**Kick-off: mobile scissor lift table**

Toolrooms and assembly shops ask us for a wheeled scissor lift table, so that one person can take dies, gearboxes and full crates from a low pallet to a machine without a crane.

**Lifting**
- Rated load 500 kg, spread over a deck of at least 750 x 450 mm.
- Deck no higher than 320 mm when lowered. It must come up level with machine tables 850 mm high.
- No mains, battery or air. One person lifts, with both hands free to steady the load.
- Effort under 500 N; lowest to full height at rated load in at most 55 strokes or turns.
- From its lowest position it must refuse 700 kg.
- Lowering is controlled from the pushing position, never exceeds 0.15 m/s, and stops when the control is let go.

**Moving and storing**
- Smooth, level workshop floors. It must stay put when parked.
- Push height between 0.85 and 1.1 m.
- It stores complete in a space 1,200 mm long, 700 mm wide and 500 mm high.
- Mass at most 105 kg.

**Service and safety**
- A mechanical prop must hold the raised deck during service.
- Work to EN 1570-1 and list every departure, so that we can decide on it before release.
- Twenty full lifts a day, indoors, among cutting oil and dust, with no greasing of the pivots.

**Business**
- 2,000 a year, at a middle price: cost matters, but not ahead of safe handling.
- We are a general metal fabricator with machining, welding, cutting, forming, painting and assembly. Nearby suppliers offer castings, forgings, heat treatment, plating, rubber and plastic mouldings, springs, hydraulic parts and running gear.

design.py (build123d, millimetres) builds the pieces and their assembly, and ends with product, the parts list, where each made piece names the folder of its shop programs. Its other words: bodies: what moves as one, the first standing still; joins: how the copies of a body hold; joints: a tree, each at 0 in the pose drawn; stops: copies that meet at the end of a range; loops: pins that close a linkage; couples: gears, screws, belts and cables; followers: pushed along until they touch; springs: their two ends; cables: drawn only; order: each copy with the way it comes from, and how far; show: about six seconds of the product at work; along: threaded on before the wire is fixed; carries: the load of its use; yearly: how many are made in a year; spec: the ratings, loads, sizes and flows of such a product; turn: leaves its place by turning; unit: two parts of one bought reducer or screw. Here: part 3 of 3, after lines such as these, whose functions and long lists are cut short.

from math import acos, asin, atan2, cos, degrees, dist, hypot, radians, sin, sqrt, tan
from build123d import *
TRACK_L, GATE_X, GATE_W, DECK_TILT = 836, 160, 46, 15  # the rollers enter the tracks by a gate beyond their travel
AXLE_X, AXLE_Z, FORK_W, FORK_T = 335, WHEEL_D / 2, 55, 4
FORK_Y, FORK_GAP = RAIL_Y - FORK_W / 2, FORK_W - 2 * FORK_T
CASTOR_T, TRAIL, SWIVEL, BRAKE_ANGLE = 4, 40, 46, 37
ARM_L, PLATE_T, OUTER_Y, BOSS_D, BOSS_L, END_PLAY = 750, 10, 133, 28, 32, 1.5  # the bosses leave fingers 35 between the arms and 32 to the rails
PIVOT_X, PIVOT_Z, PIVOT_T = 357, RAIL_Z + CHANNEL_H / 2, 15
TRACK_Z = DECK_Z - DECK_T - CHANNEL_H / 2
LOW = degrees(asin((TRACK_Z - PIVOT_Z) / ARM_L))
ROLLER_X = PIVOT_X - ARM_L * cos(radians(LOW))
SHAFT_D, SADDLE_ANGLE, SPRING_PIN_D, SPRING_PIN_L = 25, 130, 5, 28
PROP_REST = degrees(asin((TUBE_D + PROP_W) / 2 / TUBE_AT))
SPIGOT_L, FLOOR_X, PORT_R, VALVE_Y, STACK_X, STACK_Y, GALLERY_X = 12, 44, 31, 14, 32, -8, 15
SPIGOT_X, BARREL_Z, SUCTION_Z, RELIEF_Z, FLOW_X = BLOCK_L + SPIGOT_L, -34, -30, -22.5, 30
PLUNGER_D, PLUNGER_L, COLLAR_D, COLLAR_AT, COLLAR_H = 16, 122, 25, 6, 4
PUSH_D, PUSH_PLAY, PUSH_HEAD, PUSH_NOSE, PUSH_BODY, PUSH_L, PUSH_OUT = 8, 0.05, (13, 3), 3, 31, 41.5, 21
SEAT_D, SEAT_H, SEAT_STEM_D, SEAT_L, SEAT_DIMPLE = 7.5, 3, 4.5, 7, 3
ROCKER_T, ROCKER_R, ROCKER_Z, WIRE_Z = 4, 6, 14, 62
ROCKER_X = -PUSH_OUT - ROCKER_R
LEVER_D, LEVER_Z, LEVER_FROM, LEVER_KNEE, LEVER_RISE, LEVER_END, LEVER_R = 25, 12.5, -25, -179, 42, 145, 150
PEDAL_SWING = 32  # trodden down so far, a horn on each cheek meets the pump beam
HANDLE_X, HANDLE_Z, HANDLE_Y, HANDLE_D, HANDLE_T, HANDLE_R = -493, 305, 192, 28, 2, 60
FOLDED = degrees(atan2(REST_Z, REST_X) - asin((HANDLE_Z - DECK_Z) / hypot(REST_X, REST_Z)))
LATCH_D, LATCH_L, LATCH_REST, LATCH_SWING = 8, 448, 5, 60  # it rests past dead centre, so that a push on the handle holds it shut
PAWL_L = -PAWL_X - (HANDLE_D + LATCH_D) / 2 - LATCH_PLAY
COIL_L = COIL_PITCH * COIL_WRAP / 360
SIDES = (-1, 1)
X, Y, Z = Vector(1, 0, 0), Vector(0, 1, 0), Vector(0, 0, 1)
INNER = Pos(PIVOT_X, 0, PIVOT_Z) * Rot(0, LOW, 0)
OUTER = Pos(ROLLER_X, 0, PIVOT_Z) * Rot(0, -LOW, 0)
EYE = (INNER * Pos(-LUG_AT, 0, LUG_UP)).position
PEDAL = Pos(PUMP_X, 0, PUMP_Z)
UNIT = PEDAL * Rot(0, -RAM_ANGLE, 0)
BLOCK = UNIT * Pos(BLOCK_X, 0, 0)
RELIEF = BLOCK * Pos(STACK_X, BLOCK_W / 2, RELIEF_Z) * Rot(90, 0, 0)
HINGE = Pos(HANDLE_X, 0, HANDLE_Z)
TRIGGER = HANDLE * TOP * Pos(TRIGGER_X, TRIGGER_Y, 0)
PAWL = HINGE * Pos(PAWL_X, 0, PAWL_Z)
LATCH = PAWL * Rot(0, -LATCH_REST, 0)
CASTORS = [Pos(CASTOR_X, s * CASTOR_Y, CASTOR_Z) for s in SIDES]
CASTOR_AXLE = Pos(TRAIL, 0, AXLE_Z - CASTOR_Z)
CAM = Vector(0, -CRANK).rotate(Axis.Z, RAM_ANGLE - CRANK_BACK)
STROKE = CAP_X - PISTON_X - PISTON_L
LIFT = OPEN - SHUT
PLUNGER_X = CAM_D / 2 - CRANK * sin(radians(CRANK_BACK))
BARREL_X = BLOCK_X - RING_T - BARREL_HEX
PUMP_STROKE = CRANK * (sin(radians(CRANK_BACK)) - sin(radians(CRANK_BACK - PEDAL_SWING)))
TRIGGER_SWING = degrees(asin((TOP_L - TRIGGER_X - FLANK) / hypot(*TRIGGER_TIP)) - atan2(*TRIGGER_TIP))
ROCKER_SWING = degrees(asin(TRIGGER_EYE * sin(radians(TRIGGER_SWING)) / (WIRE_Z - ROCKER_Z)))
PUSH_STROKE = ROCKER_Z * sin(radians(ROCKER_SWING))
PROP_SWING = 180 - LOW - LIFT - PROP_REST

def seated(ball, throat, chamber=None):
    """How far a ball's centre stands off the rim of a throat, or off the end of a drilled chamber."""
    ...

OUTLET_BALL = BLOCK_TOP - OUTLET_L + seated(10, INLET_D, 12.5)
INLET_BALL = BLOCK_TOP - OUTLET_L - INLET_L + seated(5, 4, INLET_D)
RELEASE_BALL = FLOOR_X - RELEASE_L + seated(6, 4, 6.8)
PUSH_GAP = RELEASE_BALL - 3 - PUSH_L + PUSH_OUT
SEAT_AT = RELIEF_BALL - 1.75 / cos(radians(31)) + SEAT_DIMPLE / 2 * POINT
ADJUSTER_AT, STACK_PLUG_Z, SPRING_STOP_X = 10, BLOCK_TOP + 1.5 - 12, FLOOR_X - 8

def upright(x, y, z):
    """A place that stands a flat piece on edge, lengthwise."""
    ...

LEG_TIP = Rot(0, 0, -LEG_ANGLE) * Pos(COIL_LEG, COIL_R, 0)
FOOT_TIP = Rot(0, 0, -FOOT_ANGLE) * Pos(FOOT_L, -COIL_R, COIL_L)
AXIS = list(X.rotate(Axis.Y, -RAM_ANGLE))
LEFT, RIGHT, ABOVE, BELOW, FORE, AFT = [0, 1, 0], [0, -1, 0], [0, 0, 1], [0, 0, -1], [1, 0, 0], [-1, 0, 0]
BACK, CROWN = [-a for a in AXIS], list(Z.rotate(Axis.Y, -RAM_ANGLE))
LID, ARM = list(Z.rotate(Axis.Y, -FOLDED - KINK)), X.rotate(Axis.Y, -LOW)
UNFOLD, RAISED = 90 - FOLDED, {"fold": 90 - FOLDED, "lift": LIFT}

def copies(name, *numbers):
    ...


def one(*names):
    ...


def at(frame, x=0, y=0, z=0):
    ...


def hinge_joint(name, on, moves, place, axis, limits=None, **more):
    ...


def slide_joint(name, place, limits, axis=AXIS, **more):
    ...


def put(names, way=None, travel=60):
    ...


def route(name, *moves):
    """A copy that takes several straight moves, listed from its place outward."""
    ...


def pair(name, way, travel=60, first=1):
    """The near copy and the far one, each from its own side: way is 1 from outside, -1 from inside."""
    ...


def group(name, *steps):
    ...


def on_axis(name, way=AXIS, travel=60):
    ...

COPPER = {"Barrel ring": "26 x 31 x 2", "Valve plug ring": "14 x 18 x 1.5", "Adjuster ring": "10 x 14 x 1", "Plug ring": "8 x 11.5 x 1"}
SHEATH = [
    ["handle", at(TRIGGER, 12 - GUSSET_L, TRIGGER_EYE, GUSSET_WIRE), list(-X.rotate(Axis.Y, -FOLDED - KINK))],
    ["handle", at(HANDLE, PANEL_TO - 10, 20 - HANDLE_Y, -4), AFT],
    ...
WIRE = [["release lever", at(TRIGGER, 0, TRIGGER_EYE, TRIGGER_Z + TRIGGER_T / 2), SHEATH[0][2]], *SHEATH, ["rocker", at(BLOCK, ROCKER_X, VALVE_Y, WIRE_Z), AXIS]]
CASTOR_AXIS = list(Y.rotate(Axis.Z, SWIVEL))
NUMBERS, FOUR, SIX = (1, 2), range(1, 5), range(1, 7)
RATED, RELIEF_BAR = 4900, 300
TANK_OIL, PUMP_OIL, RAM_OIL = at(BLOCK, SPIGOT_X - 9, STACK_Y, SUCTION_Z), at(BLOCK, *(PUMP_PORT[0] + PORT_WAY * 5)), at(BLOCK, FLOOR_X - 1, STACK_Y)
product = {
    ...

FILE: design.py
    "bodies": {
        "base": [],
        "inner frame": [*copies("Inner arm"), *copies("Ram lug"), *one("Pivot tube", "Ram beam", "Roller shaft"), *copies("Bush", 5, 6),
                        *copies("Pivot boss", 3, 4), *copies("Spring pin", 3, 4), *copies("Pivot pin")],
        "ram pin": one("Ram pin", "Circlip"),
        "pump shaft": ["Pump shaft-1", "Circlip-2"],
        "outer frame": [*copies("Outer arm"), *one("Cross tube", "Tie bar"), *copies("Tie bolt"), *copies("Bush"), *copies("Roller pin"), *copies("Bar clip"),
                        *copies("Pivot boss", 1, 2, 5, 6), *copies("Spring pin", 1, 2, 5, 6), *copies("Pivot pin", 3, 4)],
        "deck": ["Deck-1", *copies("Corner post", *FOUR), *copies("Deck rib", *FOUR), *copies("Track"), *copies("Deck lug"), *copies("Bush", 3, 4)],
        **{f"roller {n}": [f"Roller-{n}", f"Plain bush-{n}"] for n in FOUR},
        **{f"safety bar {n}": [f"Safety bar-{n}"] for n in NUMBERS},
        "unit": [*one("Valve block", "Cylinder", "Cylinder O-ring", "Tank", "Strainer", "Cap", "Rod O-ring", "Rod wiper", "Pump barrel", "Plunger O-ring", "Back-up ring",
                      "Plunger wiper", "Pump spring", "Outlet spring", "Valve plug", "Relief spring", "Adjuster", "Dome nut", "Flow valve", "Spring stop", "Release spring",
                      "Rocker mount", "Cable adjuster", "Return spring", "Lever pin", "Lever clip", *COPPER),
                 "Plug ring-2", "Valve plug ring-2", *copies("Cable nut"), *copies("Plug"), *copies("Pump leg"), *copies("Bush", 7, 8), *copies("Tank O-ring"), *copies("Mount bolt")],
        "ram": [*one("Ram", "Piston seal"), "Plain bush-5"],
        "plunger": one("Plunger", "Snap ring"),
        "release pin": one("Release pin", "Pin O-ring"),
        "inlet ball": one("Inlet ball"),
        "outlet ball": one("Outlet ball"),
        "release ball": one("Release ball"),
        "relief ball": one("Relief ball", "Spring seat"),
        "rocker": one("Rocker", "Cable clamp", "Clamp screw"),
        "pedal": [*one("Pedal lever", "Lever hub", "Roller axle", "Axle clip", "Pedal bar", "Grip"), "Spring pin-7", *copies("Lever cheek"), *copies("Bush", 9, 10)],
        "pump roller": one("Pump roller", "Roller bush"),
        "handle": [*one("Handle", "Panel", "Lever gusset"), *copies("Tail plug"), *copies("Screw spacer"), "Lever pin-2", "Lever clip-2", *copies("Panel screw", 1, 2, 3, 4)],
        "release lever": one("Release lever"),
        "latch": ["Latch rod-1", *copies("Rod clip")],
        **{f"pawl {n}": [f"Pawl-{n}"] for n in NUMBERS},
        **{f"wheel {n}": [f"Wheel-{n}", f"Tread-{n}"] for n in NUMBERS},
        **{f"castor {n}": [f"Castor fork-{n}"] for n in NUMBERS},
        **{f"castor wheel {n}": [f"Castor wheel-{n}", f"Castor tread-{n}"] for n in NUMBERS},
        **{f"brake {n}": [f"Castor brake-{n}"] for n in NUMBERS},
    },
    "joins": [
        # MIG welds; a # stands for the near copy and the far one
        *[[a.replace("#", n), b.replace("#", n), "weld"] for n in "12" for a, b in (
            ("Rail-#", "Rear member-1"), ("Rail-#", "Front member-1"), ("Rail-#", "Pump beam-1"), ("Rail-#", "Apron-#"), ("Apron-#", "Pump beam-1"), ("Rail-#", "Pivot plate-#"),
            ("Rail-#", "Wheel fork-#"), ("Pivot plate-#", "Front member-1"), ("Pump hanger-#", "Pump beam-1"), ("Handle bracket-#", "Rear member-1"),
            ("Toe guard-#", "Wheel fork-#"), ("Track-#", "Deck-1"), ("Deck lug-#", "Track-#"), ("Inner arm-#", "Ram beam-1"), ("Ram lug-#", "Ram beam-1"),
            ("Inner arm-#", "Roller shaft-1"), ("Outer arm-#", "Cross tube-1"), ("Inner arm-#", "Pivot tube-1"), ("Pump leg-#", "Valve block-1"),
            ("Lever cheek-#", "Pedal lever-1"), ("Lever cheek-#", "Lever hub-1"), ("Rail stiffener-#", "Rail-#"), ("Tail plug-#", "Handle-1"),
            ("Safety rack-#", "Rear member-1"), ("Safety rack-#", "Pump beam-1"))],
        *[[post, "Deck-1", "weld"] for post in copies("Corner post", *FOUR)],
        *[[rib, other, "weld"] for rib in copies("Deck rib", *FOUR) for other in ("Deck-1", *copies("Track"))],
        *[[f"Pivot boss-{n}", arm, "weld"] for n, arm in enumerate([*copies("Outer arm"), *copies("Inner arm"), *copies("Outer arm")], 1)],
        *[[f"Deck rest-{n}", f"Rail-{2 - n % 2}", "weld"] for n in FOUR],
        ["Rear member-1", "Pump beam-1", "weld"],
        ["Lever gusset-1", "Handle-1", "weld"],
        *[[f"Bush-{n}", seat, "press"] for n, seat in enumerate([*copies("Outer arm"), *copies("Deck lug"), *2 * ["Pivot tube-1"], *copies("Pump leg"), *2 * ["Lever hub-1"]], 1)],
        *[[f"Plain bush-{n}", seat, "press"] for n, seat in enumerate([*copies("Roller", *FOUR), "Ram-1"], 1)],
        ["Roller bush-1", "Pump roller-1", "press"],
        *[[f"Spring pin-{n}", held, "press"] for n, held in enumerate([*copies("Roller pin"), *copies("Pivot pin", *FOUR), "Pedal bar-1"], 1)],
        ["Spring pin-7", "Pedal lever-1", "press"],
        ["Circlip-1", "Ram pin-1", "snap"],
        ["Circlip-2", "Pump shaft-1", "snap"],
        ["Snap ring-1", "Plunger-1", "snap"],
        *[[f"Rivet-{n}", f"Hinge-{2 - n % 2}", "stake"] for n in SIX],
        ["Piston seal-1", "Ram-1", "snap"],
        ["Grip-1", "Pedal bar-1", "press"],
        ["Cushion-1", "Pump beam-1", "glue"],
    ],
    "joints": [
        hinge_joint("latch", "base", "pawl 1", at(PAWL), LEFT, [0, LATCH_SWING]),
        hinge_joint("far pawl", "base", "pawl 2", at(PAWL), LEFT, [0, LATCH_SWING]),
        hinge_joint("latch rod", "pawl 1", "latch", at(LATCH, PAWL_L), LEFT),
        # The rod locks the handle upright only, and is trodden down to fold it; unfolding, the tails push it aside themselves
        hinge_joint("fold", "base", "handle", at(HINGE), RIGHT, [0, UNFOLD], after={"latch": LATCH_SWING}, holds_by=["Latch rod-1", "Handle-1"]),
        # The pedal's oil drives the lift, in about 55 strokes, and the outlet and release balls trap it under the piston
        hinge_joint("lift", "base", "inner frame", at(INNER), LEFT, [0, LIFT], after={"fold": UNFOLD}, holds_by="load"),
        hinge_joint("scissors", "inner frame", "outer frame", at(INNER, -ARM_L / 2), RIGHT, [0, 2 * LIFT], after={"fold": UNFOLD}),
        hinge_joint("deck", "outer frame", "deck", at(OUTER, ARM_L), LEFT, [0, LIFT], after={"fold": UNFOLD}),
        hinge_joint("unit", "base", "unit", at(UNIT), RIGHT),  # the ram tilts it by 5.6 degrees at most
        hinge_joint("ram pin", "inner frame", "ram pin", list(EYE), LEFT),
        hinge_joint("pump shaft", "base", "pump shaft", at(PEDAL), LEFT),
        slide_joint("ram", at(UNIT), [0, STROKE]),
        hinge_joint("pedal", "base", "pedal", at(PEDAL), RIGHT, [0, PEDAL_SWING]),
        hinge_joint("pump roller", "pedal", "pump roller", at(PEDAL, CAM.X, 0, CAM.Y), LEFT),
        slide_joint("plunger", at(UNIT, 0, 0, BARREL_Z), [-3.2, PUMP_STROKE + 0.5]),  # it follows the roller, and backs off as the unit tilts
        hinge_joint("release", "handle", "release lever", at(TRIGGER), [-a for a in LID], [0, TRIGGER_SWING], holds_by="hand"),
        hinge_joint("rocker", "unit", "rocker", at(BLOCK, ROCKER_X, 0, ROCKER_Z), RIGHT, [0, ROCKER_SWING]),
        slide_joint("release pin", at(BLOCK, 0, VALVE_Y), [0, PUSH_STROKE]),
        slide_joint("inlet ball", at(BLOCK, STACK_X, STACK_Y, INLET_BALL), [0, OUTLET_BALL - INLET_BALL - 7.5], CROWN, holds_by="load"),
        slide_joint("outlet ball", at(BLOCK, STACK_X, STACK_Y, OUTLET_BALL), [0, 3], CROWN, holds_by="load"),  # the flow lifts it against its spring, to no stop
        slide_joint("release ball", at(BLOCK, 0, VALVE_Y), [0, PUSH_STROKE - PUSH_GAP]),
        slide_joint("relief ball", at(RELIEF), [0, 1.5], LEFT, holds_by="load"),  # likewise
        *[hinge_joint(f"roller {n}", frame, f"roller {n}", [ROLLER_X, 0, z], LEFT) for frame, z, numbers in (("outer frame", PIVOT_Z, (1, 2)), ("inner frame", TRACK_Z, (3, 4))) for n in numbers],
        *[joint for n, s, c in zip(NUMBERS, SIDES, CASTORS) for joint in (
            # Flipped back, a bar drops into the next notch of its rack, and props the deck between 520 and 875 high
            hinge_joint(f"safety bar {n}", "outer frame", f"safety bar {n}", at(OUTER), RIGHT, [0, PROP_SWING], after=RAISED, holds_by="hand"),
            hinge_joint(f"wheel {n}", "base", f"wheel {n}", [AXLE_X, s * FORK_Y, AXLE_Z], LEFT),
            hinge_joint(f"castor {n}", "base", f"castor {n}", at(c), ABOVE),
            hinge_joint(f"castor wheel {n}", f"castor {n}", f"castor wheel {n}", at(c * Rot(0, 0, SWIVEL) * CASTOR_AXLE), CASTOR_AXIS),
            # The castor's own cam sets the brake's travel and holds it
            hinge_joint(f"brake {n}", f"castor {n}", f"brake {n}", at(c * Rot(0, 0, SWIVEL) * CASTOR_AXLE), CASTOR_AXIS, [0, 60], holds_by=[f"Castor brake-{n}", f"Castor fork-{n}"]))],
    ],
    "loops": [
        {"between": ["base", "roller 1"], "type": "slot", "at": at(OUTER), "axis": LEFT, "along": FORE},
        {"between": ["deck", "roller 3"], "type": "slot", "at": at(INNER, -ARM_L), "axis": LEFT, "along": FORE},
        {"between": ["latch", "pawl 2"], "at": at(LATCH, PAWL_L), "axis": LEFT},
        {"between": ["ram", "ram pin"], "at": list(EYE), "axis": LEFT},
    ],
    "stops": [
        {"joint": "lift", "at": 0, "between": ["Track-1", "Deck rest-1"]},
        {"joint": "lift", "at": LIFT, "between": ["Ram-1", "Cap-1"]},
        {"joint": "fold", "at": 0, "between": ["Panel screw-1", "Deck-1"]},
        {"joint": "fold", "at": UNFOLD, "between": ["Handle-1", "Stop sleeve-1"]},
        {"joint": "latch", "at": 0, "between": ["Latch rod-1", "Hinge-1"]},
        {"joint": "latch", "at": LATCH_SWING, "between": ["Latch rod-1", "Hinge-1"]},
        {"joint": "pedal", "at": 0, "between": ["Pedal lever-1", "Cushion-1"]},
        {"joint": "pedal", "at": PEDAL_SWING, "between": ["Lever cheek-1", "Pump beam-1"]},
        {"joint": "release", "at": 0, "between": ["Release lever-1", "Handle-1"]},
        {"joint": "release", "at": TRIGGER_SWING, "between": ["Release lever-1", "Handle-1"]},
        {"joint": "rocker", "at": 0, "between": ["Rocker-1", "Valve block-1"]},
        *[{"joint": f"safety bar {n}", "at": angle, "between": [f"Safety bar-{n}", rest]} for n in NUMBERS for angle, rest in ((0, "Cross tube-1"), (PROP_SWING, f"Safety rack-{n}"))],
    ],
    "couples": [{"follows": "rocker", "drive": "release", "ratio": ROCKER_SWING / TRIGGER_SWING, "cable": True}],
    "followers": [
        {"joint": "plunger", "between": ["Plunger-1", "Pump roller-1"], "toward": -1},
        {"joint": "release pin", "between": ["Release pin-1", "Rocker-1"], "toward": -1},
        {"joint": "release ball", "between": ["Release ball-1", "Release pin-1"], "toward": -1},
    ],
    "springs": [
        {"copy": "Pump spring-1", "from": ["unit", at(UNIT, BARREL_X, 0, BARREL_Z)], "to": ["plunger", at(UNIT, PLUNGER_X + COLLAR_AT + COLLAR_H, 0, BARREL_Z)]},
        {"copy": "Release spring-1", "from": ["unit", at(BLOCK, SPRING_STOP_X, VALVE_Y)], "to": ["release ball", at(BLOCK, RELEASE_BALL + seated(6, 4.5), VALVE_Y)]},
        {"copy": "Outlet spring-1", "from": ["unit", at(BLOCK, STACK_X, STACK_Y, STACK_PLUG_Z)], "to": ["outlet ball", at(BLOCK, STACK_X, STACK_Y, OUTLET_BALL + seated(10, 7.6))]},
        {"copy": "Relief spring-1", "from": ["unit", at(RELIEF, z=ADJUSTER_AT)], "to": ["relief ball", at(RELIEF, z=SEAT_AT - SEAT_H)]},
        {"copy": "Return spring-1", "from": ["unit", at(BLOCK, 0, VALVE_Y)], "to": ["release pin", at(BLOCK, PUSH_HEAD[1] - PUSH_OUT, VALVE_Y)]},
        *[{"copy": f"Latch spring-{n}", "from": ["base", at(place * FOOT_TIP)], "to": ["latch", at(place * LEG_TIP)]}
          for n, s in zip(NUMBERS, SIDES) for place in [PAWL * upright(0, s * HANDLE_Y + COIL_L / 2, 0)]],
    ],
    # The wire hooks into the lever by its nipple, is threaded through the sheath and clamped in the rocker; ties hold the sheath to handle and base
    "cables": [{"d": 1.5, "finish": "steel", "through": WIRE}, {"d": 5, "finish": "black rubber", "through": SHEATH}],
    # Weldments are reamed and coated before parts are fitted, rivets are closed in place, and the relief valve is set with its dome nut off
    "order": [
        put("Rear member-1"), put(copies("Rail"), ABOVE), *pair("Rail stiffener", -1, 20), put(copies("Pivot plate"), ABOVE), put("Front member-1", FORE), put("Pump beam-1", BELOW),
        put(copies("Pump hanger"), BELOW), put(copies("Safety rack"), ABOVE), put(copies("Deck rest", *FOUR), ABOVE), put(copies("Apron"), BELOW),
        put(copies("Handle bracket"), AFT), put(copies("Wheel fork"), BELOW), put(copies("Toe guard"), BELOW),
        *[put([f"Wheel-{n}", f"Tread-{n}", f"Axle sleeve-{n}"], BELOW, 130) for n in NUMBERS], *pair("Axle bolt", 1, 80), *pair("Nut", -1, 20, 13),
        *[put([f"Castor {part}-{n}" for part in ("plate", "fork", "wheel", "tread", "brake")], BELOW) for n in NUMBERS],
        put(copies("Bolt", *range(1, 9)), ABOVE, 100),
        *[route(f"Nut-{n}", Z * -12, Y * (-70 if n % 2 else 70), X * -150) for n in range(1, 9)],
        put("Cushion-1", BELOW), put("Grommet-1", AFT, 15),
        group("inner frame", put("Ram beam-1"), *pair("Ram lug", 1, 100), *pair("Inner arm", 1), put("Roller shaft-1", list(X.rotate(Axis.Y, LOW - SADDLE_ANGLE))),
              put("Pivot tube-1", FORE), *pair("Pivot boss", 1, 60, 3), *pair("Bush", 1, 20, 5)),
        group("outer frame", put("Outer arm-1"), put("Cross tube-1", LEFT), put("Outer arm-2", LEFT), *pair("Pivot boss", 1), *pair("Pivot boss", 1, 60, 5), *pair("Bush", -1, 20)),
        *[group(f"track {n}", put(f"Track-{n}"), put(f"Deck lug-{n}", [0, -s, 0])) for n, s in zip(NUMBERS, SIDES)],  # the lug is reamed here, from the track's mouth
        group("deck", put("Deck-1"), put(copies("Corner post", *FOUR), BELOW), put("@track 1", BELOW), put("@track 2", BELOW), put(copies("Deck rib", *FOUR), BELOW), *pair("Bush", -1, 20, 3)),
        *[group(f"roller {n}", put(f"Roller-{n}"), put(f"Plain bush-{n}", LEFT)) for n in FOUR],
        group("scissors",
              put("@outer frame"), put("@inner frame", list(ARM), 820), *pair("Pivot pin", -1), *[route(pin, X.rotate(Axis.Y, LOW) * 40, Z * 100) for pin in copies("Spring pin", 3, 4)],
              put("Tie bar-1", ABOVE), *pair("Tie bolt", 1), put("@roller 3", RIGHT), put("@roller 4", LEFT),
              {**route("@deck", X.rotate(Axis.Y, -DECK_TILT) * (ROLLER_X - GATE_X), Z.rotate(Axis.Y, -DECK_TILT) * 200),
               "turn": {"at": at(INNER, -ARM_L), "axis": RIGHT, "angle": DECK_TILT}},
              *[route(f"Pivot pin-{n}", Y * -s * 110, X * 40, Z * -150) for n, s in zip((3, 4), SIDES)], *[route(pin, ARM * -45, Z * -150) for pin in copies("Spring pin", 5, 6)]),

        group("hydraulic unit",
              put("Valve block-1"), put(copies("Pump leg"), BACK), *pair("Bush", 1, 20, 7),
              on_axis("Inlet ball", CROWN, 90), on_axis("Outlet ball", CROWN, 80), on_axis("Outlet spring", CROWN), put(copies("Valve plug ring"), CROWN),
              on_axis("Valve plug", CROWN), on_axis("Flow valve", CROWN),
              *[on_axis(name, LEFT) for name in ("Plug ring", "Plug", "Relief ball", "Spring seat", "Relief spring", "Adjuster", "Adjuster ring", "Dome nut")],
              on_axis("Release ball"), on_axis("Release spring"), on_axis("Spring stop"), on_axis("Strainer"),
              group("release pin", put("Release pin-1"), on_axis("Return spring"), on_axis("Pin O-ring")), put("@release pin", BACK, 170),
              group("pump", put("Pump barrel-1"), *[on_axis(name, BACK, 130) for name in ("Plunger O-ring", "Back-up ring", "Plunger wiper", "Pump spring", "Plunger")],
                    on_axis("Snap ring"), on_axis("Barrel ring")), put("@pump", BACK, 170),
              group("ram", put("Ram-1"), on_axis("Piston seal", BACK), put("Plain bush-5", LEFT)), group("cylinder", put("Cylinder-1"), put("@ram", BACK, 320)),
              on_axis("Cylinder O-ring"), on_axis("Tank O-ring"), put("@cylinder", AXIS), on_axis("Tank", AXIS, 320),
              group("cap", put("Cap-1"), on_axis("Rod O-ring"), on_axis("Rod wiper"), put("Tank O-ring-2", BACK)), put("@cap", AXIS, 130), put("Plug ring-2", AXIS, 90), put("Plug-2", AXIS, 90),
              group("cable adjuster", put("Cable adjuster-1"), on_axis("Cable nut")),
              group("rocker", put("Rocker mount-1"), put("@cable adjuster", BACK), put("Cable nut-2", AXIS),
                    on_axis("Rocker", RIGHT), on_axis("Lever pin", LEFT), on_axis("Lever clip", CROWN), on_axis("Cable clamp", RIGHT), on_axis("Clamp screw", LEFT)),
              put("@rocker", CROWN), put(copies("Mount bolt"), CROWN)),
        group("pump roller", put("Pump roller-1"), put("Roller bush-1", LEFT)),
        group("pedal lever", put("Pedal lever-1"), *pair("Lever cheek", 1), put("Lever hub-1", LEFT), *pair("Bush", 1, 20, 9),
              put("@pump roller", BELOW), put("Roller axle-1", RIGHT), put("Axle clip-1", BELOW)),
        *[route(f"@roller {n}", Y * -s * 35, Z * 100) for n, s in zip(NUMBERS, SIDES)], put("@scissors", ABOVE, 150),
        *[step for n, s in zip(NUMBERS, SIDES) for step in (
            route(f"Roller pin-{n}", Y * -s * 120, Z * -12, X * 240, Z * -250), route(f"Spring pin-{n}", ARM * 40, X * 200, Z * -250),
            route(f"Safety bar-{n}", Y * -s * 13, Z * 21, Y * s * 13, X.rotate(Axis.Y, -LOW - PROP_REST) * -250), route(f"Bar clip-{n}", Z * 25, X * -80))],
        put("Base shaft-1", RIGHT, 400), *[route(bolt, Z * 21, X * -110, Z * -300) for bolt in copies("Keeper bolt")],
        route("@hydraulic unit", X * -5, Z * -250), route("Ram pin-1", Y * -60, X * -29, Y * 12, Z * -250), route("Circlip-1", Y * 10, X * -30, Y * 30, X * -30, Z * -250),
        put("@pedal lever", [-1, 0, -0.6], 200), put("Pump shaft-1", RIGHT, 110), put("Circlip-2", LEFT, 10),
        group("handle",
              put("Handle-1"), put(copies("Tail plug"), list(-X.rotate(Axis.Y, -FOLDED)), 80), put("Lever gusset-1", LEFT),
              put("Release lever-1", LID), put("Lever pin-2", LID), put("Lever clip-2", LEFT),
              put("Panel-1", BELOW), put(copies("Screw spacer"), BELOW), put(copies("Panel screw", 1, 2, 3, 4), list(-Z.rotate(Axis.Y, -FOLDED)), 20)),
        put(copies("Hinge"), ABOVE), put(copies("Bolt", 9, 10, 11, 12), ABOVE, 100), put(copies("Nut", 9, 10, 11, 12), BELOW, 30),
        put(copies("Latch spring"), ABOVE), put(copies("Pawl"), AFT), put(copies("Stop sleeve"), ABOVE), *pair("Rivet", 1, 60, 3), *pair("Rivet", 1, 60, 5),
        put("Latch rod-1", RIGHT, 460), put(copies("Rod clip"), ABOVE, 20), put("@handle", ABOVE, 100), *pair("Rivet", 1),
        group("pedal bar", put("Pedal bar-1"), put("Grip-1", RIGHT, 120)), put("@pedal bar", list(-X.rotate(Axis.Y, LEVER_RISE)), 80),
        put("Spring pin-7", RIGHT, 40),
    ],
    "show": [
        {"move": {"latch": LATCH_SWING}, "seconds": 0.3}, {"move": {"fold": UNFOLD}, "seconds": 1}, {"move": {"latch": 0}, "seconds": 0.2},
        *[step for n in (1, 2, 3, 4) for step in ({"move": {"pedal": PEDAL_SWING, "lift": LIFT * n / 4}, "seconds": 0.5}, {"move": {"pedal": 0}, "seconds": 0.3})],
        {"move": {"release": TRIGGER_SWING}, "seconds": 0.3}, {"move": {"lift": 0}, "seconds": 1.2}, {"move": {"release": 0}, "seconds": 0.2},
    ],

    "carries": [{"on": ["Deck-1"], "newtons": RATED}],  # spread over the deck, on a level floor: raised with this load, it tips at 9 degrees
    "spec": {
        "size": [1000, 530, None],
        "grams": 86000,
        "loads": [{"in": "Cylinder-1", "bar": RELIEF_BAR}],
        "work": [{"drive": "pedal", "by": "foot", "out": "plunger", "travel": 19, "newtons": 5150}, {"drive": "release", "by": "hand", "out": "release ball", "travel": 2, "newtons": 330}],
        "flows": [
            {"of": "oil", "bar": 1, "in": TANK_OIL, "out": PUMP_OIL, "open": {"inlet ball": 3}, "shut": {"inlet ball": 0}},
            {"of": "oil", "bar": RELIEF_BAR, "in": PUMP_OIL, "out": RAM_OIL, "open": {"outlet ball": 3}, "shut": {"outlet ball": 0}},
            {"of": "oil", "bar": RELIEF_BAR, "in": RAM_OIL, "out": TANK_OIL, "open": {"release": TRIGGER_SWING}, "shut": {"release": 0}},
            {"of": "oil", "bar": RELIEF_BAR, "in": PUMP_OIL, "out": TANK_OIL, "open": {"relief ball": 1.5}, "shut": {"relief ball": 0}, "bore": 1},
        ],
    },
}
